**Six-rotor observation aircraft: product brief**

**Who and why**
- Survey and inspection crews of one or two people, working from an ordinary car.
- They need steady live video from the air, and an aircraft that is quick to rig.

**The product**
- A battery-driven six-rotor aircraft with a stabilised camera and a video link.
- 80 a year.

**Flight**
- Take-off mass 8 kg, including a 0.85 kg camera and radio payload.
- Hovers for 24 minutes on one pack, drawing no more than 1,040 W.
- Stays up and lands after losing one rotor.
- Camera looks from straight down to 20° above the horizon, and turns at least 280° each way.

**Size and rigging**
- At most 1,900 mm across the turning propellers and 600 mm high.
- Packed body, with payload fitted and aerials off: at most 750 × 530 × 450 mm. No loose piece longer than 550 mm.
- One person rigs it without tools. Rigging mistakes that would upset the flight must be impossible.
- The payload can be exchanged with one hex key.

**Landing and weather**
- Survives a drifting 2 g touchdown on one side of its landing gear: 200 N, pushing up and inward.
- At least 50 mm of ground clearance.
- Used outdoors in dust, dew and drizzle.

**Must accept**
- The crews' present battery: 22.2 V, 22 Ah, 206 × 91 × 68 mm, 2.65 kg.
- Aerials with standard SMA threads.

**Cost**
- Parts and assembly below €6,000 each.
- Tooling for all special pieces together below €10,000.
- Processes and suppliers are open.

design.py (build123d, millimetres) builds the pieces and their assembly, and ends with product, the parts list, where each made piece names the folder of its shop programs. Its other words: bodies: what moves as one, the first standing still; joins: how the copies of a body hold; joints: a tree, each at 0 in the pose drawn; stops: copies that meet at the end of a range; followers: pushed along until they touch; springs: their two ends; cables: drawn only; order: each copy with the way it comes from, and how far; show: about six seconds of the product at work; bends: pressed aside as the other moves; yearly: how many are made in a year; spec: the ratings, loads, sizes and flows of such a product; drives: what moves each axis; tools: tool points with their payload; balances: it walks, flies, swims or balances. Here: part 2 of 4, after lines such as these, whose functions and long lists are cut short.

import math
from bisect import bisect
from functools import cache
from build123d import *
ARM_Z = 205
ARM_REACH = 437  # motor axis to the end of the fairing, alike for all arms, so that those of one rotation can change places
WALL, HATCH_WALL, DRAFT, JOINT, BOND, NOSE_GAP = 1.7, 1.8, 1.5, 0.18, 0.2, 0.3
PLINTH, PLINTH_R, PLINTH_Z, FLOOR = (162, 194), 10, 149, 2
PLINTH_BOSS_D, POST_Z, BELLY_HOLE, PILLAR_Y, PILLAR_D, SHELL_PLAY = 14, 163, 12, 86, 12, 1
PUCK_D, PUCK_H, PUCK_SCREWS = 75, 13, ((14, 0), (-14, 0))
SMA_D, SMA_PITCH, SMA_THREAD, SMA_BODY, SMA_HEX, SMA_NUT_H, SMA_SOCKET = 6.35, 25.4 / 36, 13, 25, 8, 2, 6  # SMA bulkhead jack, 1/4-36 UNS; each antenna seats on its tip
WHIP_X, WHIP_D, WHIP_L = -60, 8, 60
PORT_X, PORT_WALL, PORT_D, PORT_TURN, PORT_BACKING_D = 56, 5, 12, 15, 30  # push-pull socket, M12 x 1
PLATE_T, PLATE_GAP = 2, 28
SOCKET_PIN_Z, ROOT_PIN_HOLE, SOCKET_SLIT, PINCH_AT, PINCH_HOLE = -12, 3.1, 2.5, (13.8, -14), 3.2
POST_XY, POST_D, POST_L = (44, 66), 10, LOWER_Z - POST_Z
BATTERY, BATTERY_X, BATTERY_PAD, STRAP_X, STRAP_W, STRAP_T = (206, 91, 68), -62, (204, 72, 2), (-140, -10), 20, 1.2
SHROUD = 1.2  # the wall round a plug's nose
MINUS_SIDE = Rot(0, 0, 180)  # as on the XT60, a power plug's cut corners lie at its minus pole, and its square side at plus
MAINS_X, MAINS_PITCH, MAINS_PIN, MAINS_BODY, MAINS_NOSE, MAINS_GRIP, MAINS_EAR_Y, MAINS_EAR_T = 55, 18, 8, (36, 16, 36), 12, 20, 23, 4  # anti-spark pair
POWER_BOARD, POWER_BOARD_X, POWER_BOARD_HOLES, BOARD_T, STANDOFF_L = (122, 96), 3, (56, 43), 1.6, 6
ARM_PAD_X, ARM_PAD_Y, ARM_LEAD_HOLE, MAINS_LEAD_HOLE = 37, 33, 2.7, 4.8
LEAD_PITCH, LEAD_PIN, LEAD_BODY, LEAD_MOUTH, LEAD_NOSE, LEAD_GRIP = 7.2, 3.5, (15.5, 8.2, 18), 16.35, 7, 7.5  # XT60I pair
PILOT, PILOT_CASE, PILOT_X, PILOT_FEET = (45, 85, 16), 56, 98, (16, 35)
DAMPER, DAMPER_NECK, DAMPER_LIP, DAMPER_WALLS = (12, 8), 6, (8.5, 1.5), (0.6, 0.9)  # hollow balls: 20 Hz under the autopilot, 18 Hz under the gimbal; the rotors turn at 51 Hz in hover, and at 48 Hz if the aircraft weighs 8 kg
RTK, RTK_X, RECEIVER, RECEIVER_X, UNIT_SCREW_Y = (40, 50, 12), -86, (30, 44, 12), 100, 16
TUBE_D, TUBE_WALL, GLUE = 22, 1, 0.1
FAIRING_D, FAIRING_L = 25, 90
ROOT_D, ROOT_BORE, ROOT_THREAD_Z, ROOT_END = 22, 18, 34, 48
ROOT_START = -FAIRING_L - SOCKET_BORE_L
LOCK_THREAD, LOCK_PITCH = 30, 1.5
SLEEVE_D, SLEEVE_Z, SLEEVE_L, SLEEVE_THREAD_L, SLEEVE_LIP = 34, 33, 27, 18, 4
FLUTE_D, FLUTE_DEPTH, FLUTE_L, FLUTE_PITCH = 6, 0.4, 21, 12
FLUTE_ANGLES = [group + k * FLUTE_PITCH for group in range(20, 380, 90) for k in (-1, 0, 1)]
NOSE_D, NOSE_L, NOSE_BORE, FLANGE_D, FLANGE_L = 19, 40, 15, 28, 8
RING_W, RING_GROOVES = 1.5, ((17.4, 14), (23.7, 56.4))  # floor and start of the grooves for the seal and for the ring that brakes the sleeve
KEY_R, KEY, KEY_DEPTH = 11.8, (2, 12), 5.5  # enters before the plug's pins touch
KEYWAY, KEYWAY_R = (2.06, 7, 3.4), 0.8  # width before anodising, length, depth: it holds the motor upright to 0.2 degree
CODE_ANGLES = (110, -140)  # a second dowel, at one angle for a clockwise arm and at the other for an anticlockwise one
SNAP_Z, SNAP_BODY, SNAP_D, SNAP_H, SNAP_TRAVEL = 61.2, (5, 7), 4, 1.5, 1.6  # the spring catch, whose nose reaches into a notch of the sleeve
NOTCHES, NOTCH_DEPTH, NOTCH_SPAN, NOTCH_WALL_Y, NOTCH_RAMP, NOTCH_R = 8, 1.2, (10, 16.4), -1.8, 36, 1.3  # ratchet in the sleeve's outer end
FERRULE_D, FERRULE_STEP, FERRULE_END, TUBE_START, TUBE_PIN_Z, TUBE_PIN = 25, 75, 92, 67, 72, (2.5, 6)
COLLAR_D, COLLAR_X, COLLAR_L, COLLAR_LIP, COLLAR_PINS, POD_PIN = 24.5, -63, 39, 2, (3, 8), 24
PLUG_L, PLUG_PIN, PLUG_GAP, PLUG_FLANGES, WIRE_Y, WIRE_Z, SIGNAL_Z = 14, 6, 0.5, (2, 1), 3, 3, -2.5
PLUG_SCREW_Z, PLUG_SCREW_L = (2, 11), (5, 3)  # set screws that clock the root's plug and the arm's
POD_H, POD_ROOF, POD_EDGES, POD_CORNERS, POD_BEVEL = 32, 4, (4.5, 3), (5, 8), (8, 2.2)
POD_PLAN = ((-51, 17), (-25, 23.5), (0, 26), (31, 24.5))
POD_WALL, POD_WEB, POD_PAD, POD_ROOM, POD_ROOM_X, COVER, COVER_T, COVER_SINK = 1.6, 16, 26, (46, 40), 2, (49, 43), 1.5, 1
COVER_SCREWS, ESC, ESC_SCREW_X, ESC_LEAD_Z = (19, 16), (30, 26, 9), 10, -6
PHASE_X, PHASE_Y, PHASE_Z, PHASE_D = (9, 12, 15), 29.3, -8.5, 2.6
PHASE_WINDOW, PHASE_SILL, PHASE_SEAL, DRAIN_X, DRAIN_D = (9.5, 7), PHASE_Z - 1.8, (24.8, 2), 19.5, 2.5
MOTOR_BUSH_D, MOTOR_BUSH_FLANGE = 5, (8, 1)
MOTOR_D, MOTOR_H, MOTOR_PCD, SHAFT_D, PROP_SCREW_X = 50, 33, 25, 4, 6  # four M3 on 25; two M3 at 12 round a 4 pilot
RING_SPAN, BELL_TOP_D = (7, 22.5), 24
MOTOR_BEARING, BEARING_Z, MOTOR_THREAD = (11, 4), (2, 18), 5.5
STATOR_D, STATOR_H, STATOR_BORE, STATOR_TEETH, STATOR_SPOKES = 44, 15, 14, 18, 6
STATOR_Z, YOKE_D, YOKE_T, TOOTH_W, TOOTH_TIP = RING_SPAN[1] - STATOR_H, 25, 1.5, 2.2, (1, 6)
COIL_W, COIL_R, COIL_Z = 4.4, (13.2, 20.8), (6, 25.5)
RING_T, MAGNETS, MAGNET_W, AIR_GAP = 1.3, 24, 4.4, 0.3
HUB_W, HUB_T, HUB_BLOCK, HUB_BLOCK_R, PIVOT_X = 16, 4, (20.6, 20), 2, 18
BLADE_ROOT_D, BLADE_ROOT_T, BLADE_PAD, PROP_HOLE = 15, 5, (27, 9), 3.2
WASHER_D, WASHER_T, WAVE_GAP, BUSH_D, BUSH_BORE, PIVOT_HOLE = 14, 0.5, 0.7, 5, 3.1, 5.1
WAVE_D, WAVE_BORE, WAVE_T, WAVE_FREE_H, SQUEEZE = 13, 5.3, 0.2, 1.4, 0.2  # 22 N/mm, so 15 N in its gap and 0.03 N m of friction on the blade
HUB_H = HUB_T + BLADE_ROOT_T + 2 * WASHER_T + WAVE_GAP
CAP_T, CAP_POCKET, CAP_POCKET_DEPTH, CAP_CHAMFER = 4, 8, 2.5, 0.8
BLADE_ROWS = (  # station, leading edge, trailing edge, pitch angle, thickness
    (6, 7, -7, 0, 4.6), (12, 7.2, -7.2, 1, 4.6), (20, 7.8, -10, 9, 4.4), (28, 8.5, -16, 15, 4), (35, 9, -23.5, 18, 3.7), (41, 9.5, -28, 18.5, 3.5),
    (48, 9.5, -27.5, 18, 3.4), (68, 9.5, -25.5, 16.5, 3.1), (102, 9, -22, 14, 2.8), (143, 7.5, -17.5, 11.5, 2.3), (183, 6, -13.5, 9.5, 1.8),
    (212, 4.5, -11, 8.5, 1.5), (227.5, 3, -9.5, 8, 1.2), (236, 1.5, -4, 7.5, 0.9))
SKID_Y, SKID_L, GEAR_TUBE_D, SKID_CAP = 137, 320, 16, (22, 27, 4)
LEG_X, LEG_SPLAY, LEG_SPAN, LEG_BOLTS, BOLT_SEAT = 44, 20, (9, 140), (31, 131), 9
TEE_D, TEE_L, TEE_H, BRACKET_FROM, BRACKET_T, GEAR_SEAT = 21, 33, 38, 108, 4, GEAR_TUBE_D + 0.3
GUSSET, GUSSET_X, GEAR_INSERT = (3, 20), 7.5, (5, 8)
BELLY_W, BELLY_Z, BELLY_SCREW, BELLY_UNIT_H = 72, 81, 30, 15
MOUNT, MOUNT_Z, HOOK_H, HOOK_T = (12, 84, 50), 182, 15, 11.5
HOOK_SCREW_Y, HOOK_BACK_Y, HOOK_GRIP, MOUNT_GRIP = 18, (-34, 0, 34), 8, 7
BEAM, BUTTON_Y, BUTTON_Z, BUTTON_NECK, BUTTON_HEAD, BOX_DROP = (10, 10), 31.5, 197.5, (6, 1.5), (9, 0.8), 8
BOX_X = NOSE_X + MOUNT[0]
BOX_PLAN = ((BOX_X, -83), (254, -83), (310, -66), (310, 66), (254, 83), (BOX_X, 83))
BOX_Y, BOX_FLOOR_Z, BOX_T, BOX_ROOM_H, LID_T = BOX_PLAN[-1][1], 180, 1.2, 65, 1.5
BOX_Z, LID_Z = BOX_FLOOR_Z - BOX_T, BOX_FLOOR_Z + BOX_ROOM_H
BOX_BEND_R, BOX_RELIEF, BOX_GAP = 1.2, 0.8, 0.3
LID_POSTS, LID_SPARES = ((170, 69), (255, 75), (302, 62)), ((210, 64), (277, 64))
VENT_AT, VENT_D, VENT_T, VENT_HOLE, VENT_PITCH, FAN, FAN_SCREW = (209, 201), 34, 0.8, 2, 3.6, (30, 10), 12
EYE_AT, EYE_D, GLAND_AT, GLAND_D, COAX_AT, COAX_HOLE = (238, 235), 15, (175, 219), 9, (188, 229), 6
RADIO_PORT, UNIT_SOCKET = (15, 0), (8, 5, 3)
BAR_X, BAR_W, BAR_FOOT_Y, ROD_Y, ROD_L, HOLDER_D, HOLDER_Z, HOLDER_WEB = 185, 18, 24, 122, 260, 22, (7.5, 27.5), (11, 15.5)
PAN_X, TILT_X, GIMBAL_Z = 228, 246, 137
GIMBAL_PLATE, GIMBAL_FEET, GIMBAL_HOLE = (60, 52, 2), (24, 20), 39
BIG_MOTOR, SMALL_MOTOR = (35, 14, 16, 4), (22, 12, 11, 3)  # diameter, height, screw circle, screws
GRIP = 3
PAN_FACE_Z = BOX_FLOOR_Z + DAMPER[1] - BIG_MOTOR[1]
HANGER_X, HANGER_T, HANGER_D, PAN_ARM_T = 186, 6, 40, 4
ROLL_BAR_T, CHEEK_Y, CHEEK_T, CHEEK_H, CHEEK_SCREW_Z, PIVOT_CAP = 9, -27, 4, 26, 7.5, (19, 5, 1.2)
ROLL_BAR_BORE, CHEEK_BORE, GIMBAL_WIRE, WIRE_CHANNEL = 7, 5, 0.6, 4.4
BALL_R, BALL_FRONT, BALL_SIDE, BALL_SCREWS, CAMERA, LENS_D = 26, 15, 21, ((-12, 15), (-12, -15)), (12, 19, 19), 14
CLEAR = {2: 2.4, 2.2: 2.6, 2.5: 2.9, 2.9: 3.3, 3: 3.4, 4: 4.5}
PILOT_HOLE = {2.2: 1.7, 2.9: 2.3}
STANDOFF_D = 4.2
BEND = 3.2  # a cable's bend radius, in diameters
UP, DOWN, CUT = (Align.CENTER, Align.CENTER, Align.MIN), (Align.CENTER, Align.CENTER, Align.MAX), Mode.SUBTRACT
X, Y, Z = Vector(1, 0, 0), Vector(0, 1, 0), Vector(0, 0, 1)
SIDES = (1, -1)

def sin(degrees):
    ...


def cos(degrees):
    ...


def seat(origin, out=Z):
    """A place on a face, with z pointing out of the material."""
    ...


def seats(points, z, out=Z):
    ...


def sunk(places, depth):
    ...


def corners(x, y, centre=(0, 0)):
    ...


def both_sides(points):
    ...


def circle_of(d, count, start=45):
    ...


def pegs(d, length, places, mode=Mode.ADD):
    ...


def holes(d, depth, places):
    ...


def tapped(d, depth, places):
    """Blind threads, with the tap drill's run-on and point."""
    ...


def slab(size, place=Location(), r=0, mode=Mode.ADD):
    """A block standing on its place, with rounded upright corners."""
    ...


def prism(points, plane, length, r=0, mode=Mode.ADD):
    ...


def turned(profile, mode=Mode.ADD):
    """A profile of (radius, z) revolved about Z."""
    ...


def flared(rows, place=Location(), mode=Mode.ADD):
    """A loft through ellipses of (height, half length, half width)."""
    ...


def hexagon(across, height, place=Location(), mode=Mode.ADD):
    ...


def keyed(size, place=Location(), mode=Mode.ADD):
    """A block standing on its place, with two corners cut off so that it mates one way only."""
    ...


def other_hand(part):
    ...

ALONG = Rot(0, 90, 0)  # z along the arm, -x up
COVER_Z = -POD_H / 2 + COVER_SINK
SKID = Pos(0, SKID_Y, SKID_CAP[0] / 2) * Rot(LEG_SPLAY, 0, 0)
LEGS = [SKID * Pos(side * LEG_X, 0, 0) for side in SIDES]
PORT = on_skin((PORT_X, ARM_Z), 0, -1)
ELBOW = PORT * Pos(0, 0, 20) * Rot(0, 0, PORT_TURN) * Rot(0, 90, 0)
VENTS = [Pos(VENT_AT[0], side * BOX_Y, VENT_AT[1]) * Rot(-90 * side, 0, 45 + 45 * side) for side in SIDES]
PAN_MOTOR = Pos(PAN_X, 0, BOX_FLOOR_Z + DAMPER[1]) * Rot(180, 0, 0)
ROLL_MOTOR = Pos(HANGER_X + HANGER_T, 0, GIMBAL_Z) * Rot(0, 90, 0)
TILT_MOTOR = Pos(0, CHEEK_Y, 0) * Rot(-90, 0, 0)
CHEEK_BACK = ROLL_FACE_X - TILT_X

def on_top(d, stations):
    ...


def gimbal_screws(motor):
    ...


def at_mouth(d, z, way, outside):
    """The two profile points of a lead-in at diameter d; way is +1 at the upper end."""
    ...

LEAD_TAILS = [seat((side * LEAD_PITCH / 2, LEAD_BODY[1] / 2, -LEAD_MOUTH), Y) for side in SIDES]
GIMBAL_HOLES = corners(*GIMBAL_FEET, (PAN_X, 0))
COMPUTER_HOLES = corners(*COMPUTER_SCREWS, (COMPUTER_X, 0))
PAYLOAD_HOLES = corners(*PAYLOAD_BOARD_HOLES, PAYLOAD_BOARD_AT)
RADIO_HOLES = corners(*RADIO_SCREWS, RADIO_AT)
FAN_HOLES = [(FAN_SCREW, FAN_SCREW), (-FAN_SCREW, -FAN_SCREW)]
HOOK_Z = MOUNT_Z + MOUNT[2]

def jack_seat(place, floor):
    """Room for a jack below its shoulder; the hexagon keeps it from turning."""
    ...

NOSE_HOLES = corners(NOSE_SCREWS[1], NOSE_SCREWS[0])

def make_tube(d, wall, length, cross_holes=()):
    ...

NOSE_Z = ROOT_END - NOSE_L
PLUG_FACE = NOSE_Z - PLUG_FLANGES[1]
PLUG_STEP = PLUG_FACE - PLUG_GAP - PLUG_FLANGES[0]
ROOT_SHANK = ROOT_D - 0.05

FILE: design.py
ROOT_OUTSIDE = [*at_mouth(ROOT_SHANK, ROOT_START, -1, True), (ROOT_SHANK / 2, 0), (FAIRING_D / 2, 0), (FAIRING_D / 2, ROOT_THREAD_Z), (LOCK_THREAD / 2 - 1, ROOT_THREAD_Z),
                (LOCK_THREAD / 2, ROOT_THREAD_Z + 1), (LOCK_THREAD / 2, ROOT_END - 1), (LOCK_THREAD / 2 - 1, ROOT_END)]
ROOT_INSIDE = [*at_mouth(NOSE_D, ROOT_END, 1, False), (NOSE_D / 2, PLUG_STEP), (ROOT_BORE / 2, PLUG_STEP), (ROOT_BORE / 2, ROOT_START)]
ROOT_PIN = on_top(ROOT_D, [SOCKET_PIN_Z - FAIRING_L])
KEY_SEAT, *CODE_SEATS = [Rot(0, 0, angle) * seat((-KEY_R, 0, ROOT_END)) for angle in (0, *CODE_ANGLES)]
PLUG_SEATS = [seat((d / 2 - 0.1, 0, z), X) for d, z in zip((FAIRING_D, NOSE_D), PLUG_SCREW_Z)]


def make_arm_root():
    with BuildPart() as p:
        turned(ROOT_OUTSIDE + ROOT_INSIDE)
        holes(ROOT_PIN_HOLE, 5, ROOT_PIN)
        holes(KEY[0] - 0.02, KEY_DEPTH + 1, [KEY_SEAT, *CODE_SEATS])
        holes(2, 6, sunk(PLUG_SEATS[:1], -1))
    return p.part


SLEEVE_BORE, SLEEVE_RELIEF = FERRULE_D + 0.3, LOCK_THREAD + 0.4
SLEEVE_OUTSIDE = [(SLEEVE_D / 2 - 1, 0), (SLEEVE_D / 2, 1), (SLEEVE_D / 2, SLEEVE_L - 1), (SLEEVE_D / 2 - 1, SLEEVE_L)]
SLEEVE_INSIDE = [(SLEEVE_BORE / 2, SLEEVE_L), *at_mouth(SLEEVE_BORE, SLEEVE_L - SLEEVE_LIP, -1, False), (SLEEVE_RELIEF / 2, SLEEVE_L - SLEEVE_LIP), (SLEEVE_RELIEF / 2, SLEEVE_THREAD_L), (LOCK_THREAD / 2, SLEEVE_THREAD_L), (LOCK_THREAD / 2, 0)]
FLUTE_R = (SLEEVE_D + FLUTE_D) / 2 - FLUTE_DEPTH
NOTCH = [*[(x, NOTCH_WALL_Y) for x in NOTCH_SPAN], (NOTCH_SPAN[0], NOTCH_WALL_Y + (NOTCH_SPAN[1] - NOTCH_SPAN[0]) * cos(NOTCH_RAMP) / sin(NOTCH_RAMP))]


def make_lock_sleeve():
    with BuildPart() as p:
        turned(SLEEVE_OUTSIDE + SLEEVE_INSIDE)
        holes(FLUTE_D, FLUTE_L, seats([(FLUTE_R * cos(a), FLUTE_R * sin(a)) for a in FLUTE_ANGLES], SLEEVE_L))
        # the notches' ramps press the catch down as the right-hand thread is screwed home, and their walls meet it if the sleeve turns back
        with BuildSketch(mode=Mode.PRIVATE) as notch:
            Polygon(*NOTCH, align=None)
            fillet(notch.vertices().sort_by(Axis.X)[-1], NOTCH_R)
        with BuildSketch(Plane.XY.offset(SLEEVE_L)) as ratchet:
            with PolarLocations(0, NOTCHES):
                add(notch.sketch)
        extrude(ratchet.sketch, -NOTCH_DEPTH, mode=CUT)
    return p.part


NOSE_FIT, TUBE_SEAT = NOSE_D - 0.06, TUBE_D + 2 * GLUE
FERRULE_NOSE = [*at_mouth(NOSE_FIT, NOSE_Z, -1, True), (NOSE_FIT / 2, ROOT_END), (FLANGE_D / 2, ROOT_END)]
FERRULE_OUTSIDE = [(FLANGE_D / 2, ROOT_END + FLANGE_L), (FERRULE_D / 2, ROOT_END + FLANGE_L), (FERRULE_D / 2, FERRULE_STEP), (COLLAR_D / 2, FERRULE_STEP + 0.5), *at_mouth(COLLAR_D, FERRULE_END, 1, True)]
FERRULE_INSIDE = [*at_mouth(TUBE_SEAT, FERRULE_END, 1, False), (TUBE_SEAT / 2, TUBE_START), (ROOT_BORE / 2, TUBE_START), (ROOT_BORE / 2, ROOT_END + 2), (NOSE_BORE / 2, ROOT_END + 2), (NOSE_BORE / 2, NOSE_Z)]
CODE_HOLE = (TUBE_PIN[0] - 0.02, KEY[1] - KEY_DEPTH + 0.2)  # loose on the root's dowel; a pin blanks the hole of the other hand
FERRULE_SEATS = [seat((side * FERRULE_D / 2, 0, TUBE_PIN_Z), X * side) for side in SIDES]  # flush pins, so that the sleeve slides back over them
SNAP = Pos(-FERRULE_D / 2, 0, SNAP_Z) * Rot(0, -90, 0)


def make_ferrule():
    with BuildPart() as p:
        turned(FERRULE_NOSE + FERRULE_OUTSIDE + FERRULE_INSIDE)
        for floor, z in RING_GROOVES:
            turned([(floor / 2, z), (FLANGE_D, z), (FLANGE_D, z + RING_W), (floor / 2, z + RING_W)], CUT)
        holes(TUBE_PIN[0] - 0.02, 4, FERRULE_SEATS)
        holes(SNAP_BODY[0] - 0.02, 5, [SNAP])
        holes(2, 4, sunk(PLUG_SEATS[1:], -1))
        pegs(*CODE_HOLE, CODE_SEATS, CUT)
        width, length, depth = KEYWAY
        slab((width, 2 * length, depth), Plane((depth - FLANGE_D / 2, 0, ROOT_END), Y, -X).location, KEYWAY_R, CUT)
    return p.part


COLLAR_OUTSIDE = [*at_mouth(COLLAR_D, 0, -1, True), *at_mouth(COLLAR_D, COLLAR_L, 1, True)]
COLLAR_INSIDE = [(ROOT_BORE / 2, COLLAR_L), (ROOT_BORE / 2, COLLAR_L - COLLAR_LIP), (TUBE_SEAT / 2, COLLAR_L - COLLAR_LIP), *at_mouth(TUBE_SEAT, 0, -1, False)]
COLLAR_SEATS = on_top(COLLAR_D, COLLAR_PINS) + [seat((COLLAR_D / 2, 0, POD_PIN), X)]


def make_pod_collar():
    with BuildPart() as p:
        turned(COLLAR_OUTSIDE + COLLAR_INSIDE)
        holes(2, 4, COLLAR_SEATS)
    return p.part


TUBE_L = ARM_REACH - TUBE_START + COLLAR_X + COLLAR_L - COLLAR_LIP


def make_arm_tube():  # bought cut and drilled, all holes in one setting, so that its pins and screws clock the collar to the ferrule
    collar_holes = [Pos(0, 0, ARM_REACH + COLLAR_X - TUBE_START) * s for s in COLLAR_SEATS]
    return make_tube(TUBE_D, TUBE_WALL, TUBE_L, [(TUBE_PIN[0] + 0.05, 4, [Pos(0, 0, -TUBE_START) * s for s in FERRULE_SEATS]), (2.05, 4, collar_holes)])


POD_PIN_SEAT = seat((COLLAR_X + POD_PIN, 0, -POD_H / 2 + 1.7), -Z)


def pod_form(wall):
    """The pod's outer form, or the form that lies wall inside it."""
    top, inner = POD_H / 2 - wall, POD_PLAN[0][0]
    half = [(x + way * wall, y - wall) for (x, y), way in zip(POD_PLAN, (1, 0, 0, -1))]
    with BuildPart() as p:
        with BuildSketch(Plane.XY.offset(-top)) as plan:
            with BuildLine():
                left = Spline(*half)
                right = Spline(*[(x, -y) for x, y in half])
                Line(left @ 0, right @ 0)
                Line(left @ 1, right @ 1)
            make_face()
            for end, r in zip((0, -1), POD_CORNERS):
                fillet(plan.vertices().group_by(Axis.X)[end], r - wall)
        extrude(amount=2 * top)
        for end, r in zip((0, -1), POD_EDGES):
            fillet(p.edges().group_by(Axis.Z)[end], r - wall)
        for side in SIDES:
            prism([(inner, side * (top - POD_BEVEL[1])), (inner + 2 * POD_BEVEL[0], side * (top + POD_BEVEL[1])), (inner, side * (top + POD_BEVEL[1]))], Plane.XZ.offset(-POD_H), 2 * POD_H, mode=CUT)
    return p.part


def make_motor_pod():
    top, socket_end = POD_H / 2, COLLAR_X + COLLAR_L + POD_WALL
    # room for the speed controller: it spares the collar's socket, the motor's pad, the cover's rim and ribs to its bosses
    with BuildPart(mode=Mode.PRIVATE) as room:
        add(pod_form(POD_WALL))
        holes(COLLAR_D + 2.5 * POD_WALL, COLLAR_L, [seat((socket_end, 0, 0), X)])
        slab((COLLAR_L, POD_WEB, POD_H), Pos(socket_end - COLLAR_L / 2, 0, -top), mode=CUT)
        for size in ((POD_PAD, 2 * POD_H), (-2 * socket_end, POD_WEB)):
            slab((*size, POD_ROOF), Pos(0, 0, top - POD_ROOF), mode=CUT)
        slab((COVER[0] + 12, 2 * POD_H, POD_ROOF), Pos(POD_ROOM_X + 4, 0, -top), mode=CUT)
        for x, y in corners(COVER_SCREWS[0] + 1, POD_ROOM[1] / 2 + 3, (POD_ROOM_X, 0)):
            slab((3, 8, 8), Pos(x, y, COVER_Z + COVER_T), mode=CUT)
    with BuildPart() as p:
        add(pod_form(0))
        # bridge that guides the motor's leads
        slab((12.5, 9, 2.5), Pos(PHASE_X[1], PHASE_Y - 1.4, 0), 1.5)
        slab((9.5, 3.6, 2.5), Pos(PHASE_X[1], PHASE_Y, 0), 1, CUT)
        add(room.part, mode=CUT)
        # the cover's opening, screw bosses and recess
        slab((*POD_ROOM, 2 * POD_ROOF), Pos(POD_ROOM_X, 0, -top), 4, CUT)
        for x, y in corners(COVER_SCREWS[0] + 1, COVER_SCREWS[1] + 1, (POD_ROOM_X, 0)):
            slab((7, 7, 8), Pos(x, y, COVER_Z + COVER_T), 1.5)
        slab((COVER[0] + 0.4, COVER[1] + 0.4, COVER_SINK + COVER_T), Pos(POD_ROOM_X, 0, -top), 6.2, CUT)
        holes(PILOT_HOLE[2.2], 6.5, seats(corners(*COVER_SCREWS, (POD_ROOM_X, 0)), COVER_Z + COVER_T, -Z))
        holes(COLLAR_D + 0.3, COLLAR_L, [seat((COLLAR_X, 0, 0), -X)])
        holes(ROOT_BORE, COLLAR_L + 6, [seat((COLLAR_X, 0, 0), -X)])
        pegs(4.6, 3, [POD_PIN_SEAT], CUT)
        holes(2.2, 4, [POD_PIN_SEAT])
        holes(MOTOR_BUSH_D + 0.2, POD_ROOF, seats(circle_of(MOTOR_PCD, 4), top))
        holes(10, 1, [Pos(0, 0, top)])
        slab((PHASE_WINDOW[0], 16, PHASE_WINDOW[1]), Pos(PHASE_X[1], 22, PHASE_SILL), mode=CUT)
    return p.part


def make_motor_bush():  # the screw clamps it to the motor's base, so that no nylon lies in the clamped stack
    r, (flange, thick) = MOTOR_BUSH_D / 2, MOTOR_BUSH_FLANGE
    return make_round([(1.6, -thick), (flange / 2, -thick), (flange / 2, 0), (r, 0), (r, POD_ROOF), (1.6, POD_ROOF)])


def make_lead_seal():  # shuts the window round the motor's leads
    (y, thick), bend = PHASE_SEAL, BEND * PHASE_D
    with BuildPart() as p:
        slab((PHASE_WINDOW[0], thick, PHASE_WINDOW[1]), Pos(PHASE_X[1], y, PHASE_SILL))
        with Locations(*[(x, PHASE_Y - bend, PHASE_Z + bend) for x in PHASE_X]):
            Torus(bend, PHASE_D / 2, rotation=(0, 90, 0), mode=CUT)
    return p.part


def make_pod_cover():
    with BuildPart() as p:
        slab((*COVER, COVER_T), r=6)
        holes(CLEAR[2.2], COVER_T, seats(corners(*COVER_SCREWS), COVER_T))
        holes(CLEAR[2], COVER_T, seats([(side * ESC_SCREW_X, 0) for side in SIDES], COVER_T))
        holes(DRAIN_D, COVER_T, seats([(side * DRAIN_X, 0) for side in SIDES], COVER_T))
    return p.part


# ================================================================ propellers
HUB_PIVOTS, HUB_SCREWS = [(side * PIVOT_X, 0) for side in SIDES], [(side * PROP_SCREW_X, 0) for side in SIDES]


def make_hub():
    with BuildPart() as p:
        with BuildSketch():
            SlotCenterToCenter(2 * PIVOT_X, HUB_W)
            with BuildLine():
                for side in SIDES:
                    edge = HUB_BLOCK[0] / 2 - HUB_BLOCK_R
                    Polyline((-edge - 6, side * HUB_W / 2), (-edge, side * HUB_BLOCK[1] / 2), (edge, side * HUB_BLOCK[1] / 2), (edge + 6, side * HUB_W / 2))
                    Line((side * (edge + 6), -HUB_W / 2), (side * (edge + 6), HUB_W / 2))
            make_face()
        extrude(amount=HUB_T)
        slab((*HUB_BLOCK, HUB_H - HUB_T), Pos(0, 0, HUB_T), HUB_BLOCK_R + 0.5)
        holes(SHAFT_D, HUB_H, [Pos(0, 0, HUB_H)])
        holes(PROP_HOLE, HUB_H, seats(HUB_SCREWS, HUB_H))
        holes(3, HUB_H, seats(HUB_PIVOTS, HUB_H))
    return p.part


def make_hub_cap():
    with BuildPart() as p:
        with BuildSketch():
            SlotCenterToCenter(2 * PIVOT_X, HUB_W)
        extrude(amount=CAP_T)
        chamfer(p.edges().group_by(Axis.Z)[-1], CAP_CHAMFER)
        with BuildSketch(Plane.XY.offset(CAP_T)):
            SlotCenterToCenter(2 * PIVOT_X, CAP_POCKET)
        extrude(amount=-CAP_POCKET_DEPTH, mode=CUT)
        holes(PROP_HOLE, CAP_T, seats(HUB_PIVOTS + HUB_SCREWS, CAP_T))
    return p.part


def make_pivot_bush():  # the pivot screw clamps it solid, and the blade swings on it
    return make_tube(BUSH_D, (BUSH_D - BUSH_BORE) / 2, HUB_H - HUB_T)


def aerofoil(x, lead, trail, pitch, thick):
    points = []
    for angle in range(180, 540, 30):
        y = (lead + trail) / 2 + (lead - trail) / 2 * cos(angle)
        fined = min((x - BLADE_ROWS[0][0]) / 30, 1)
        z = thick / 2 * sin(angle) * (1 + 0.45 * fined * cos(angle)) + 0.25 * fined * thick * sin(angle) ** 2
        points.append(Vector(x, y, z + y * math.tan(math.radians(pitch))))
    return Wire([Edge.make_spline(points, periodic=True, parameters=list(range(len(points) + 1)))])


def make_left_blade():  # turns anticlockwise
    r, (long, wide) = BLADE_ROOT_D / 2, BLADE_PAD
    with BuildPart() as p:
        with BuildSketch(Plane.XY.offset(-BLADE_ROOT_T / 2)):
            Circle(r)
            Polygon((0, -r), (11, -r), (long, -wide / 2), (long, wide / 2), (11, r), (0, r), align=None)
        extrude(amount=BLADE_ROOT_T)
        add(Solid.make_loft([aerofoil(*r) for r in BLADE_ROWS]))
        holes(PIVOT_HOLE, BLADE_ROOT_T, [Pos(0, 0, BLADE_ROOT_T / 2)])
    return p.part


def make_right_blade():  # turns clockwise
    return other_hand(make_left_blade())


# ================================================================ landing gear
def cross_bolts(heights):
    return [seat((0, BOLT_SEAT, z), Y) for z in heights]


def bolt_seats(places):
    """Counterbore, through hole and nut pocket for each cross bolt."""
    pegs(5.2, 8, places, CUT)
    holes(2.7, 2 * BOLT_SEAT, places)
    for place in places:
        hexagon(5.3, 6, place * Pos(0, 0, -2 * BOLT_SEAT - 6), CUT)


def make_tee():
    r = TEE_D / 2
    with BuildPart() as p:
        Cylinder(r, TEE_L, rotation=(0, 90, 0))
        flared([(0, TEE_L / 2 - 0.3, r - 0.2), (10, 14.8, r), (24, 11.8, r), (TEE_H, r - 0.3, r - 0.3)])
        Cylinder(GEAR_SEAT / 2, TEE_L, rotation=(0, 90, 0), mode=CUT)
        holes(GEAR_SEAT, TEE_H - LEG_SPAN[0], [Pos(0, 0, TEE_H)])
        bolt_seats(cross_bolts([0, LEG_BOLTS[0]]))
    return p.part

def make_gear_bracket():  # each leg is held by two screws, one through its ear and one in its head
    r, under, (thick, high) = TEE_D / 2, PLINTH_Z - BRACKET_T, GUSSET
    with BuildPart() as p:
        for leg in LEGS:
            flared([(BRACKET_FROM, r, r), (124, 11.5, r + 0.3), (138, 15, r + 1), (154, 21, r + 2.5)], leg)
        slab((2 * LEG_X, 3, 44), SKID * Pos(0, 5, BRACKET_FROM + 2))
        slab((2 * LEG_X + 26, 36, BRACKET_T), Pos(0, POST_XY[1] + 8, under), 8)
        # ribs at both sides of each ear's screw
        for x in (side * LEG_X + k * GUSSET_X for side in SIDES for k in SIDES):
            prism([(POST_XY[1] - 8, under), (PILLAR_Y + 7, under), (PILLAR_Y + 7, under - high)], Plane.YZ.offset(x - thick / 2), thick)
        slab((300, 400, 30), Pos(0, 0, PLINTH_Z), mode=CUT)
        slab((2 * LEG_X - 30, 30, BRACKET_T), Pos(0, POST_XY[1] - 5, under), 8, CUT)
        holes(GEAR_SEAT, LEG_SPAN[1] - BRACKET_FROM, [leg * Pos(0, 0, LEG_SPAN[1]) for leg in LEGS])
        bolt_seats([leg * s for leg in LEGS for s in cross_bolts(LEG_BOLTS[1:])])
        holes(CLEAR[4], BRACKET_T, seats([(side * POST_XY[0], POST_XY[1]) for side in SIDES], PLINTH_Z))
        holes(GEAR_INSERT[0], GEAR_INSERT[1] + 2, seats([(side * POST_XY[0], PILLAR_Y) for side in SIDES], PLINTH_Z))
    return p.part


def make_leg():
    return make_tube(GEAR_TUBE_D, TUBE_WALL, LEG_SPAN[1] - LEG_SPAN[0], [(2.7, 2 * BOLT_SEAT, cross_bolts([z - LEG_SPAN[0] for z in LEG_BOLTS]))])


def make_skid():
    return make_tube(GEAR_TUBE_D, TUBE_WALL, SKID_L, [(2.7, 2 * BOLT_SEAT, cross_bolts([SKID_L / 2 + side * LEG_X for side in SIDES]))])


def make_belly_mount():
    height, posts = PLINTH_Z - BELLY_Z, corners(BELLY_SCREW, BELLY_SCREW)
    with BuildPart() as p:
        slab((BELLY_W, BELLY_W, height), r=8)
        slab((BELLY_W + 6, BELLY_W + 6, 2.5), r=11)
        slab((BELLY_W - 3, BELLY_W - 3, height), r=6.5, mode=CUT)
        for z in (0, height - 10):
            pegs(9, 10, seats(posts, z))
        holes(PILOT_HOLE[2.9], height, seats(posts, height))
    return p.part


# ================================================================ nose box
MOUNT_WINDOWS, MOUNT_WINDOW = both_sides([(-8, BUTTON_Y)]), (22, 11, 4.5)
BUTTON_HOLES = both_sides([(MOUNT_Z + MOUNT[2] / 2 - BUTTON_Z, BUTTON_Y)])
MOUNT_HOLES = [(x - ARM_Z + MOUNT_Z + MOUNT[2] / 2, y) for x, y in NOSE_HOLES]
MOUNT_SEATS = [seat((-MOUNT[2] / 2, side * HOOK_SCREW_Y, MOUNT[0] / 2), -X) for side in SIDES]
MOUNT_THREAD = 9


def make_payload_mount():
    with BuildPart() as p:
        slab((MOUNT[2], MOUNT[1], MOUNT[0]), r=1)
        for place in seats(MOUNT_WINDOWS, 0):
            slab((*MOUNT_WINDOW[:2], MOUNT[0]), Pos(place.position), MOUNT_WINDOW[2], CUT)
        slab((38, 20, MOUNT[0]), r=MOUNT_WINDOW[2], mode=CUT)
        holes(CLEAR[3], MOUNT[0], seats(MOUNT_HOLES, MOUNT[0]))
        holes(6.5, MOUNT[0] - MOUNT_GRIP, seats(MOUNT_HOLES, MOUNT[0]))
        holes(3, MOUNT[0], seats(BUTTON_HOLES, MOUNT[0]))
        tapped(4, MOUNT_THREAD, MOUNT_SEATS)
    return p.part


HOOK_TOP = [(0, side * HOOK_SCREW_Y) for side in SIDES]
HOOK_BACK = [seat((MOUNT[0] / 2 - HOOK_T, y, HOOK_H / 2), -X) for y in HOOK_BACK_Y]


def make_payload_hook():
    with BuildPart() as p:
        slab((HOOK_T, MOUNT[1], HOOK_H), Pos((MOUNT[0] - HOOK_T) / 2, 0, 0), 1)
        holes(CLEAR[4], HOOK_H, seats(HOOK_TOP, HOOK_H))
        holes(8, HOOK_H - HOOK_GRIP, seats(HOOK_TOP, HOOK_H))
        holes(CLEAR[3], MOUNT[0], HOOK_BACK)
        holes(6.5, HOOK_T - HOOK_GRIP, HOOK_BACK)
    return p.part


def box_walls():
    """For each wall of the tray: where its bend begins and ends on the floor, and how far the wall stands past each end."""
    points, inset, walls = [Vector(*p) for p in BOX_PLAN], BOX_BEND_R + BOX_T, []
    ways = [(b - a).normalized() for a, b in zip(points, points[1:] + points[:1])]
    turns = [math.tan(math.radians(a.get_angle(b) / 2)) for a, b in zip(ways[-1:] + ways, ways + ways[:1])]
    for k, way in enumerate(ways):
        out, ends = way.cross(Z), (turns[k], turns[k + 1])
        a = points[k] - out * inset + way * (inset * ends[0] + BOX_RELIEF)
        b = points[(k + 1) % len(points)] - out * inset - way * (inset * ends[1] + BOX_RELIEF)
        walls.append((a, b, [BOX_BEND_R * t + BOX_RELIEF - BOX_GAP / 2 for t in ends]))
    return walls


BOX_FLOOR_HOLES = [(GIMBAL_HOLE, [(PAN_X, 0)]), (DAMPER_NECK, GIMBAL_HOLES), (CLEAR[2], COMPUTER_HOLES), (CLEAR[2.5], both_sides(LID_POSTS[1:])), (STANDOFF_D, PAYLOAD_HOLES)]
KEYHOLES = [seat((BOX_X, side * BUTTON_Y, BUTTON_Z - BOX_DROP / 2), -X) for side in SIDES]  # they drop over two buttons and hold the box's foot to the mount
KEYHOLE_SLOT = (BOX_DROP + BUTTON_NECK[0] + 1.5, BUTTON_NECK[0] + 0.5)
BOX_WALL_HOLES = [(CLEAR[3], seat((BOX_X, y, HOOK_Z + HOOK_H / 2), -X)) for y in HOOK_BACK_Y] + [(BUTTON_HEAD[0] + 1, Pos(0, 0, -BOX_DROP / 2) * place) for place in KEYHOLES]
BOX_WALL_HOLES += [(d, seat((x, side * BOX_Y, z), Y * side)) for side in SIDES for d, (x, z) in ((FAN[0] - 2, VENT_AT), (EYE_D + 0.1, EYE_AT), (COAX_HOLE, COAX_AT))]
BOX_WALL_HOLES += [(CLEAR[3], vent * Pos(*hole)) for vent in VENTS for hole in FAN_HOLES] + [(GLAND_D, seat((GLAND_AT[0], -BOX_Y, GLAND_AT[1]), -Y))]


def make_box():
    r, t, walls = BOX_BEND_R, BOX_T, box_walls()
    with BuildPart() as p:
        prism([(q.X, q.Y) for a, b, _ in walls for q in (a, b)], Plane.XY.offset(BOX_Z), t)
        for a, b, past in walls:
            across = Plane(origin=b + Z * BOX_Z, x_dir=(b - a).cross(Z), z_dir=a - b)
            with BuildSketch(across):
                with Locations((0, r + t)):
                    Circle(r + t)
                    Circle(r, mode=CUT)
                    Rectangle(r + t, r + t, align=(Align.MIN, Align.MAX), mode=Mode.INTERSECT)
            extrude(amount=(b - a).length)
            prism([(r, r + t), (r + t, r + t), (r + t, LID_Z - BOX_Z), (r, LID_Z - BOX_Z)], across.offset(-past[1]), (b - a).length + sum(past))
        for d, points in BOX_FLOOR_HOLES:
            holes(d, t, seats(points, BOX_FLOOR_Z))
        for d, place in BOX_WALL_HOLES:
            holes(d, t, [place])
        for place in KEYHOLES:
            with BuildSketch(Pos(place.position) * ALONG):
                SlotOverall(*KEYHOLE_SLOT)
            extrude(amount=t, mode=CUT)
    return p.part


BEAM_X, BEAM_L, BEAM_THREAD = BOX_X + BOX_T, 2 * (BOX_Y - BOX_T - GLUE), 6
BEAM_BACK, BEAM_TOP = [seat((BEAM_X, y, HOOK_Z + HOOK_H / 2), -X) for y in HOOK_BACK_Y], seats(both_sides(LID_POSTS[:1]), LID_Z)


def make_box_beam():  # ties the side walls and the lid to the hook
    with BuildPart() as p:
        slab((BEAM[0], BEAM_L, BEAM[1]), Pos(BEAM_X + BEAM[0] / 2, 0, LID_Z - BEAM[1]))
        holes(3, BEAM[0], BEAM_BACK)
        tapped(2.5, BEAM_THREAD, BEAM_TOP)
    return p.part


BAR_HOLES = both_sides([(BAR_X, BAR_FOOT_Y)])


def make_lid():
    with BuildPart() as p:
        prism(BOX_PLAN, Plane.XY, LID_T, 1.5)
        holes(CLEAR[2.5], LID_T, seats(both_sides(LID_POSTS), LID_T))
        holes(CLEAR[2], LID_T, seats(RADIO_HOLES + both_sides(LID_SPARES), LID_T))
        holes(CLEAR[2.9], LID_T, seats(BAR_HOLES, LID_T))
    return p.part


def make_grille():
    r = VENT_D / 2
    mesh = [(VENT_PITCH * (i + j % 2 / 2), VENT_PITCH * j * cos(30)) for i in range(-5, 6) for j in range(-5, 6)]
    with BuildPart() as p:
        with BuildSketch() as plan:
            Rectangle(VENT_D, VENT_D)
            fillet([v for v in plan.vertices() if v.X * v.Y > 0], 4)
            fillet([v for v in plan.vertices() if v.X * v.Y < -r * r + 1], r)
            with Locations(*[q for q in mesh if math.hypot(*q) < FAN[0] / 2 - 1.9]):
                Circle(VENT_HOLE / 2, mode=CUT)
            with Locations(*FAN_HOLES):
                Circle(CLEAR[3] / 2, mode=CUT)
        extrude(amount=VENT_T)
    return p.part


def make_antenna_bar():
    low, high = HOLDER_Z
    half = [(BAR_FOOT_Y + 8, 0), (ROD_Y - 4, low + 1), (ROD_Y - 4, high - 1), (BAR_FOOT_Y, 12)]
    holders = [Pos(0, side * ROD_Y, 0) for side in SIDES]
    with BuildPart() as p:
        prism(half + [(-y, z) for y, z in half[::-1]], Plane.YZ.offset(-BAR_W / 2), BAR_W)
        pegs(HOLDER_D, high - low, sunk(holders, -low))
        for _, y in both_sides([(0, 46), (0, 71), (0, 96)]):
            slab((BAR_W - 6, 21, high), Pos(0, y, 0), 1.5, CUT)
        slab((BAR_W - 6, 32, 9), r=1.5, mode=CUT)
        pegs(14, high, sunk(holders, -HOLDER_WEB[1]), CUT)
        holes(14, high, sunk(holders, 2.5 - HOLDER_WEB[0]))
        for holder in sunk(holders, -HOLDER_WEB[0]):
            jack_seat(holder, 2.5)
        pegs(SMA_D + 0.35, high, holders, CUT)
        holes(PILOT_HOLE[2.9], 9.5, seats(both_sides([(0, BAR_FOOT_Y)]), 0, -Z))
    return p.part


# ================================================================ gimbal
def make_gimbal_plate():
    with BuildPart() as p:
        slab(GIMBAL_PLATE, r=6)
        holes(8, GIMBAL_PLATE[2], [Pos(0, 0, GIMBAL_PLATE[2])])
        holes(CLEAR[2], GIMBAL_PLATE[2], seats(gimbal_screws(BIG_MOTOR), GIMBAL_PLATE[2]))
        holes(DAMPER_NECK, GIMBAL_PLATE[2], seats(corners(*GIMBAL_FEET), GIMBAL_PLATE[2]))
    return p.part


PAN_SEATS = [PAN_MOTOR * s for s in seats(gimbal_screws(BIG_MOTOR), BIG_MOTOR[1] + GRIP)]
HANGER_SEATS = [ROLL_MOTOR * s for s in seats(gimbal_screws(BIG_MOTOR), -GRIP, -Z)]


def make_pan_arm():
    under, width = PAN_FACE_Z - PAN_ARM_T, 26
    with BuildPart() as p:
        pegs(HANGER_D, HANGER_T, [seat((HANGER_X, 0, GIMBAL_Z), X)])
        fillet(p.edges().group_by(Axis.X)[0], 2.5)
        prism([(HANGER_X + 1, GIMBAL_Z), (HANGER_X + HANGER_T - 0.5, GIMBAL_Z), (HANGER_X + HANGER_T - 0.5, under - 5), (HANGER_X + HANGER_T + 4.5, under), (PAN_X, under), (PAN_X, PAN_FACE_Z),
               (HANGER_X + 5, PAN_FACE_Z), (HANGER_X + 1, under)], Plane.XZ.offset(-width / 2), width)
        pegs(BIG_MOTOR[0] - 4, PAN_ARM_T, [Pos(PAN_X, 0, under)])
        holes(8, PAN_ARM_T, [Pos(PAN_X, 0, PAN_FACE_Z)])
        holes(8, HANGER_T, [seat((HANGER_X, 0, GIMBAL_Z), -X)])
        # channel for the leads
        slab((3.6, WIRE_CHANNEL, under - GIMBAL_Z), Pos(HANGER_X + 1.8, 0, GIMBAL_Z), mode=CUT)
        slab((14, WIRE_CHANNEL, 7), Pos(HANGER_X + 7, 0, under - 7.5), mode=CUT)
        pegs(4.6, GRIP, PAN_SEATS + HANGER_SEATS, CUT)
        holes(CLEAR[2], GRIP, PAN_SEATS + HANGER_SEATS)
    return p.part


ROLL_BAR_SEATS = [seat((side * CHEEK_SCREW_Z, CHEEK_Y, ROLL_BAR_T / 2), -Y) for side in SIDES]
ROLL_BAR_THREAD = 5


def make_roll_bar():
    with BuildPart() as p:
        with BuildSketch():
            Circle(CHEEK_H / 2)
            Rectangle(CHEEK_H, -CHEEK_Y, align=(Align.CENTER, Align.MAX))
        extrude(amount=ROLL_BAR_T)
        holes(ROLL_BAR_BORE, ROLL_BAR_T, [Pos(0, 0, ROLL_BAR_T)])
        holes(CLEAR[2], ROLL_BAR_T, seats(gimbal_screws(BIG_MOTOR), ROLL_BAR_T))
        holes(5, ROLL_BAR_T - GRIP, seats(gimbal_screws(BIG_MOTOR), ROLL_BAR_T))
        tapped(2, ROLL_BAR_THREAD, ROLL_BAR_SEATS)
    return p.part


CHEEK_HOLES = [(CHEEK_BACK + ROLL_BAR_T / 2, side * CHEEK_SCREW_Z) for side in SIDES]


def make_cheek():
    with BuildPart() as p:
        with BuildSketch() as plan:
            Circle(CHEEK_H / 2)
            Rectangle(-CHEEK_BACK, CHEEK_H, align=(Align.MAX, Align.CENTER))
            fillet(plan.vertices().group_by(Axis.X)[0], 2)
        extrude(amount=CHEEK_T)
        holes(PIVOT_CAP[0], CHEEK_T - GRIP, [Pos(0, 0, CHEEK_T)])
        holes(CHEEK_BORE, CHEEK_T, [Pos(0, 0, CHEEK_T)])
        holes(CLEAR[2], CHEEK_T, seats(gimbal_screws(SMALL_MOTOR) + CHEEK_HOLES, CHEEK_T))
    return p.part


CAP_R = PIVOT_CAP[0] / 2 - 0.03
PIVOT_CAP_PROFILE = [(0, PIVOT_CAP[1] - 2), (CAP_R - PIVOT_CAP[2], PIVOT_CAP[1] - 2), (CAP_R - PIVOT_CAP[2], 0), (CAP_R, 0), (CAP_R, PIVOT_CAP[1] - 1.5), (CAP_R - 1.5, PIVOT_CAP[1]), (0, PIVOT_CAP[1])]


def make_pivot_cap():
    with BuildPart() as p:
        turned(PIVOT_CAP_PROFILE)
    return p.part


def ball(wall, mode=Mode.ADD):
    with BuildPart(mode=Mode.PRIVATE) as form:
        Sphere(BALL_R - wall, rotation=(90, 0, 0))
        with Locations((BALL_FRONT - wall, 0, 0)):
            Box(60, 2 * (BALL_SIDE - wall), 60, align=(Align.MAX, Align.CENTER, Align.CENTER), mode=Mode.INTERSECT)
    add(form.part, mode=mode)


def camera_half(side):
    ball(0)
    ball(WALL, CUT)
    pegs(7.5, 2 * BALL_SIDE, [seat((x, -BALL_SIDE, z), Y) for x, z in BALL_SCREWS])
    ball(0, Mode.INTERSECT)
    slab((60, 30, 60), Pos(0, -15 * side, -30), mode=CUT)
    holes(LENS_D + 0.3, 4, [seat((BALL_FRONT, 0, 0), X)])


ROTOR_Y = CHEEK_Y + SMALL_MOTOR[1]
BALL_SEATS = [seat((x, GRIP, z), Y) for x, z in BALL_SCREWS]
CAMERA_SEAT = seat((0, CAMERA[1] / 2 + GRIP, 0), Y)


def make_camera_cup():
    with BuildPart() as p:
        camera_half(-1)
        pegs(SMALL_MOTOR[0] + 4, BALL_SIDE + ROTOR_Y + GRIP - 0.5, [seat((0, -BALL_SIDE + 0.5, 0), Y)])
        holes(SMALL_MOTOR[0] + 1, BALL_SIDE + ROTOR_Y, [seat((0, -BALL_SIDE, 0), -Y)])
        holes(5, GRIP, [seat((0, ROTOR_Y, 0), -Y)])
        holes(CLEAR[2], GRIP, [TILT_MOTOR * s for s in seats(gimbal_screws(SMALL_MOTOR), SMALL_MOTOR[1] + GRIP)])
        pegs(4.4, 1, sunk(BALL_SEATS, GRIP))
        holes(PILOT_HOLE[2.2], 11, BALL_SEATS)
    return p.part


def make_camera_cover():
    with BuildPart() as p:
        camera_half(1)
        pegs(8, BALL_SIDE - CAMERA[1] / 2 - 0.5, sunk([CAMERA_SEAT], GRIP))
        pegs(4.6, BALL_SIDE, BALL_SEATS + [CAMERA_SEAT], CUT)
        holes(CLEAR[2.2], GRIP, BALL_SEATS)
        pegs(4.7, 1.2, sunk(BALL_SEATS, GRIP), CUT)
        holes(CLEAR[2], GRIP, [CAMERA_SEAT])
    return p.part


# ================================================================ bought: the rotor motor
def make_motor_base():
    r, (outer, width) = MOTOR_D / 2, MOTOR_BEARING
    top = BEARING_Z[1] + width
    with BuildPart() as p:
        turned([(outer / 2, 0), (r - 3, 0), (r - 3, 3), (r - 0.5, 4), (r - 0.5, RING_SPAN[0] - 0.5), (r - 2, RING_SPAN[0] - 0.5), (r - 5, 3), (16, 3), (16, MOTOR_THREAD), (STATOR_BORE / 2, MOTOR_THREAD),
                (STATOR_BORE / 2, top), (outer / 2, top), (outer / 2, BEARING_Z[1]), (4.5, BEARING_Z[1]), (4.5, BEARING_Z[0] + width), (outer / 2, BEARING_Z[0] + width)])
        with PolarLocations(r - 4, 6, 15):
            Box(6, 9, 3, align=UP, mode=CUT)
        holes(3, MOTOR_THREAD, seats(circle_of(MOTOR_PCD, 4), 0, -Z))
    return p.part


def make_motor_stator():  # wound teeth on a spoked yoke
    r, bore, yoke, (tip, tip_w), outward = STATOR_D / 2, STATOR_BORE / 2, YOKE_D / 2, TOOTH_TIP, (Align.MIN, Align.CENTER)
    with BuildPart() as p:
        with BuildSketch(Plane.XY.offset(STATOR_Z)):
            Circle(yoke)
            Circle(yoke - YOKE_T, mode=CUT)
            Circle(bore + 1)
            with PolarLocations(bore, STATOR_SPOKES):
                Rectangle(yoke - bore - YOKE_T / 2, YOKE_T, align=outward)
            with PolarLocations(yoke - YOKE_T / 2, STATOR_TEETH):
                Rectangle(r - yoke, TOOTH_W, align=outward)
            with PolarLocations(r - tip, STATOR_TEETH):
                Rectangle(2 * tip, tip_w, align=outward)
            Circle(r, mode=Mode.INTERSECT)
            Circle(bore, mode=CUT)
        extrude(amount=STATOR_H)
        with BuildSketch(Plane.YZ.offset(COIL_R[0]), mode=Mode.PRIVATE) as coil:
            with Locations((0, sum(COIL_Z) / 2)):
                SlotOverall(COIL_Z[1] - COIL_Z[0], COIL_W, rotation=90)
        turn = extrude(coil.sketch, COIL_R[1] - COIL_R[0], mode=Mode.PRIVATE)
        with PolarLocations(0, STATOR_TEETH):
            add(turn)
    return p.part


def make_motor_ring():  # magnets in a steel ring
    r, (low, high), face = MOTOR_D / 2, RING_SPAN, STATOR_D / 2 + AIR_GAP
    with BuildPart() as p:
        turned([(r - RING_T, low), (r, low), (r, high), (r - RING_T, high)])
        with Locations((0, 0, STATOR_Z)):
            with PolarLocations(face, MAGNETS):
                Box(r - RING_T / 2 - face, MAGNET_W, STATOR_H, align=(Align.MIN, Align.CENTER, Align.MIN))
    return p.part


def make_motor_bell():
    r, low, top = MOTOR_D / 2, RING_SPAN[1], BELL_TOP_D / 2
    with BuildPart() as p:
        turned([(SHAFT_D / 2, low + 2), (9.5, low + 2), (9.5, MOTOR_H - 3), (r - 7, low + 6), (r - 2, low + 2), (r - 2, low), (r, low), (r, low + 2), (r - 2, low + 4.5), (r - 6.5, low + 8), (top, MOTOR_H), (SHAFT_D / 2, MOTOR_H)])
        for k in range(6):
            prism([(11.5, -4.2), (21.3, -9.4), (23.6, 0), (21.3, 9.4), (11.5, 4.2)], Plane(Rot(0, 0, 60 * k + 30)).offset(low), MOTOR_H, 1.5, CUT)
        holes(3, MOTOR_H - low - 2, seats(HUB_SCREWS, MOTOR_H))
    return p.part


def make_motor_shaft():  # with its washer and clip
    r = SHAFT_D / 2
    with BuildPart() as p:
        turned([(0, 0.4), (r - 0.02, 0.4), (r - 0.02, 1), (3.5, 1), (3.5, BEARING_Z[0] - 0.05), (r - 0.02, BEARING_Z[0] - 0.05), (r - 0.02, RING_SPAN[1] - 0.45), (3, RING_SPAN[1] - 0.45), (3, RING_SPAN[1] + 2),
                (r, RING_SPAN[1] + 2), (r, MOTOR_H), (r - 0.02, MOTOR_H), *at_mouth(SHAFT_D - 0.04, MOTOR_H + 4, 1, True), (0, MOTOR_H + 4)])
    return p.part


def make_unit(size, r, screws=(), d=2, depth=4, face=0, sockets=()):
    """A cased unit with tapped holes in its underside or its top, and keyed sockets."""
    with BuildPart() as p:
        slab(size, r=r)
        if screws:
            holes(d, depth, seats(screws, face, Z if face else -Z))
        for place in sockets:
            keyed(UNIT_SOCKET, place)
    return p.part


def make_receiver(size):
    with BuildPart() as p:
        slab(size, r=3)
        holes(CLEAR[2], size[2], seats(both_sides([(0, UNIT_SCREW_Y)]), size[2]))
    return p.part


def make_round(profile):
    with BuildPart() as p:
        turned(profile)
    return p.part


def make_autopilot():
    with BuildPart() as p:
        slab((*PILOT[:2], PLATE_T), r=4)
        slab((PILOT[0], PILOT_CASE, PILOT[2]), r=4)
        slab((38, 38, 22), Pos(0, 0, PILOT[2]), 3)
        chamfer(p.edges().group_by(Axis.Z)[-1], 2)
        holes(DAMPER_NECK, PLATE_T, seats(corners(*PILOT_FEET), PLATE_T))
    return p.part


def make_battery():
    with BuildPart() as p:
        Box(*BATTERY, align=UP)
        fillet(p.edges(), 4)
    return p.part


def make_strap():
    wide, high = BATTERY[1], BATTERY[2] + BATTERY_PAD[2] + PLATE_T
    with BuildPart() as p:
        with BuildSketch(Plane.YZ):
            with Locations((0, high / 2)):
                RectangleRounded(wide + 2 * STRAP_T, high + 2 * STRAP_T, STRAP_T)
                Rectangle(wide, high, mode=CUT)
        extrude(amount=STRAP_W / 2, both=True)
        slab((STRAP_W + 5, 16, 3), Pos(0, 20, high + STRAP_T), 2)
    return p.part


def pin_half(body, nose, pin, pitch):
    """Pins at the bottom of a keyed shroud whose mouth lies at z = 0."""
    wide, thick, long = body
    slab(body, Pos(0, 0, -long), 1)
    keyed((wide - 2 * SHROUD, thick - 2 * SHROUD, nose + 0.3), Pos(0, 0, -nose - 0.3) * MINUS_SIDE, CUT)
    pegs(pin, nose - 1, seats([(side * pitch / 2, 0) for side in SIDES], -nose - 0.3))


def make_plug(body, nose, grip, pin, pitch):
    """The other half: its contacts lie sunk in a keyed nose."""
    wide, thick, _ = body
    with BuildPart() as p:
        slab((wide, thick, grip), r=1)
        keyed((wide - 2 * SHROUD - 0.2, thick - 2 * SHROUD - 0.2, nose), Pos(0, 0, -nose) * MINUS_SIDE)
        holes(pin, nose, seats([(side * pitch / 2, 0) for side in SIDES], -nose, -Z))
    return p.part


def make_battery_socket():  # the aircraft has the pins; the pack, which is always live, has the sunk contacts
    foot = -MAINS_BODY[2]
    with BuildPart() as p:
        pin_half(MAINS_BODY, MAINS_NOSE, MAINS_PIN, MAINS_PITCH)
        slab((2 * MAINS_EAR_Y + 7, 9, MAINS_EAR_T), Pos(0, 0, foot), 3)
        holes(3.2, MAINS_EAR_T, seats([(side * MAINS_EAR_Y, 0) for side in SIDES], foot + MAINS_EAR_T))
        pegs(MAINS_LEAD_HOLE - 0.2, BOARD_T + 1, seats([(side * MAINS_PITCH / 2, 0) for side in SIDES], foot, -Z))
    return p.part


def make_lead_socket():
    with BuildPart() as p:
        pin_half(LEAD_BODY, LEAD_NOSE, LEAD_PIN, LEAD_PITCH)
        pegs(ARM_LEAD_HOLE - 0.2, BOARD_T + 1, LEAD_TAILS)
    return p.part


ARM_CONTACTS = [(3, (-WIRE_Z, WIRE_Y)), (3, (-WIRE_Z, -WIRE_Y)), (1.5, (-SIGNAL_Z, 0))]


def make_root_plug():
    back, face, body, flange = NOSE_Z - PLUG_L, PLUG_FACE - PLUG_GAP, (ROOT_BORE - GLUE) / 2, (NOSE_D - GLUE) / 2
    with BuildPart() as p:
        turned([(0, back), (body, back), (body, PLUG_STEP), (flange, PLUG_STEP), (flange, face), (0, face)])
        for d, point in ARM_CONTACTS:
            holes(d, PLUG_PIN, seats([point], face))
        holes(2.05, PLUG_SCREW_L[0], PLUG_SEATS[:1])
    return p.part


def make_arm_plug():
    with BuildPart() as p:
        pegs(NOSE_BORE - GLUE, PLUG_L, [Pos(0, 0, NOSE_Z)])
        pegs(NOSE_D - 1, PLUG_FLANGES[1], [Pos(0, 0, PLUG_FACE)])
        for d, point in ARM_CONTACTS:
            pegs(d, PLUG_PIN, seats([point], PLUG_FACE, -Z))
        holes(2.05, PLUG_SCREW_L[1], PLUG_SEATS[1:])
    return p.part


SNAP_COLLAR = (-2, -1)


def make_snap_body():
    (d, long), r, top = SNAP_BODY, SNAP_D / 2, -0.3
    low, high = SNAP_COLLAR[0] - SNAP_TRAVEL, SNAP_COLLAR[1]
    return make_round([(0, top - long), (d / 2, top - long), (d / 2, top), (r + 0.03, top), (r + 0.03, high), (r + 0.28, high), (r + 0.28, low), (0, low)])


def make_snap_nose():  # the sleeve slides on over its slope; it then locks the sleeve to the keyed ferrule, until a thumb holds it in for half a turn
    r, (low, high) = SNAP_D / 2, SNAP_COLLAR
    with BuildPart() as p:
        turned([(0, low), (r + 0.25, low), (r + 0.25, high), (r, high), (r, SNAP_H - 0.3), (r - 0.3, SNAP_H), (0, SNAP_H)])
        prism([(r - SNAP_TRAVEL, SNAP_H), (r, SNAP_H), (r, SNAP_H - SNAP_TRAVEL)], Plane.XZ.offset(-r), SNAP_D, mode=CUT)
    return p.part


def make_o_ring(bore):
    with BuildPart() as p:
        Torus(bore / 2 + 0.5, 0.5)
    return p.part


def make_puck():
    r = PUCK_D / 2
    with BuildPart() as p:
        turned([(0, -PUCK_H), (r - 2, -PUCK_H), (r, -7), (r, -2), (r - 2, -0.6), (20, 0), (0, 0)])
        # the seam of its case, and the ring round its button
        turned([(r - 0.5, -5), (r, -5), (r, -4.4), (r - 0.5, -4.4)], CUT)
        turned([(14.5, -0.5), (15.2, -0.5), (15.2, 0), (14.5, 0)], CUT)
        for side in SIDES:
            slab((10, 2, 8), Pos(0, side * r, -10.5), mode=CUT)
        holes(2.5, 5, seats(PUCK_SCREWS, -PUCK_H, -Z))
    return p.part


def make_helix_antenna():
    return make_round([(0, SMA_SOCKET), (SMA_D / 2, SMA_SOCKET), (SMA_D / 2, 0), (14.5, 0), (14.5, 16), (13.8, 17), (13.3, 61), (12.3, 62), (0, 62)])


def make_rod_antenna():
    return make_round([(0, SMA_SOCKET), (SMA_D / 2, SMA_SOCKET), (SMA_D / 2, 0), (6.5, 0), (6.5, 24), (5.5, 32), (5.2, 110), (3.2, ROD_L - 2), (2, ROD_L), (0, ROD_L)])


def make_whip_antenna():
    r = WHIP_D / 2
    return make_round([(0, SMA_SOCKET), (SMA_D / 2, SMA_SOCKET), (SMA_D / 2, 0), (r, 0), (r, 10), (r - 1, 14), (r - 1, WHIP_L - 1.5), (r - 2, WHIP_L), (0, WHIP_L)])


def make_jack():
    with BuildPart() as p:
        turned([(0, -SMA_BODY), (4.5, -SMA_BODY), (4.5, -3), (SMA_D / 2, -3), (SMA_D / 2, SMA_THREAD), (0, SMA_THREAD)])
        hexagon(SMA_HEX, 3, Pos(0, 0, -3))
    return p.part


def make_port():
    return make_round([(0, -14), (PORT_D / 2, -14), (PORT_D / 2, 0), (7, 0), (7, 1.5), (4.5, 1.5), (4.5, -8), (0, -8)])


def make_nut(d, across, height):
    with BuildPart() as p:
        hexagon(across, height)
        holes(d, height, [Pos(0, 0, height)])
    return p.part


def make_elbow_plug():
    with BuildPart() as p:
        turned([(0, -7), (4.5, -7), (4.5, 1.5), (6, 1.5), (6, 13), (5.2, 13), (5.2, 15), (6, 15), (6, 25), (5, 26), (0, 26)])
        pegs(10, 19, [PORT.inverse() * ELBOW])
        pegs(6.5, 24, [PORT.inverse() * ELBOW])
    return p.part


def make_bend_relief():
    return make_round([(3.15, 19), (5, 19), (3.6, 47), (2.3, 47), (2.3, 24), (3.15, 24)])


def make_grommet(bore, groove, wall, outer, lip=2, barb=0.5):
    return make_round([(bore / 2, -lip), (groove / 2 - barb, -lip), (groove / 2 + barb, 0), (groove / 2, 0), (groove / 2, wall), (outer / 2, wall), (outer / 2, wall + lip), (bore / 2, wall + lip)])


def make_cable_grommet():  # a cable tie squeezes its inner sleeve onto the cable, as strain relief
    with BuildPart() as p:
        add(make_grommet(4.6, GLAND_D, BOX_T, 13, 2.5))
        turned([(2.3, -6), (3.6, -6), (3.6, 0), (2.3, 0)])
    return p.part


def make_slot_grommet(size, liner=0.8, barb=0.3):
    with BuildPart() as p:
        for z, height, more in ((-1, 1, barb), (0, PLATE_T, 0), (PLATE_T, 1, liner)):
            with BuildSketch(Plane.XY.offset(z)):
                SlotOverall(*[length + 2 * more for length in size])
                SlotOverall(*[length - 2 * liner for length in size], mode=CUT)
            extrude(amount=height)
    return p.part


def make_washer(d, bore, thick):
    return make_tube(d, (d - bore) / 2, thick)

def make_wave_washer():
    """A washer with one bow, as it sits, reaching a little into the cap that presses it."""
    r, bow = WAVE_D / 2 + 0.1, WAVE_GAP + SQUEEZE - WAVE_T
    with BuildPart() as p:
        with BuildSketch(Plane.XZ):
            with BuildLine():
                for z in (0, WAVE_T):
                    ThreePointArc((-r, z + bow), (0, z), (r, z + bow))
                for side in SIDES:
                    Line((side * r, bow), (side * r, bow + WAVE_T))
            make_face()
        extrude(amount=r, both=True)
        pegs(WAVE_D, WAVE_FREE_H, [Pos(0, 0, -WAVE_T)], Mode.INTERSECT)
        pegs(WAVE_BORE, WAVE_FREE_H, [Pos(0, 0, -WAVE_T)], CUT)
    return p.part
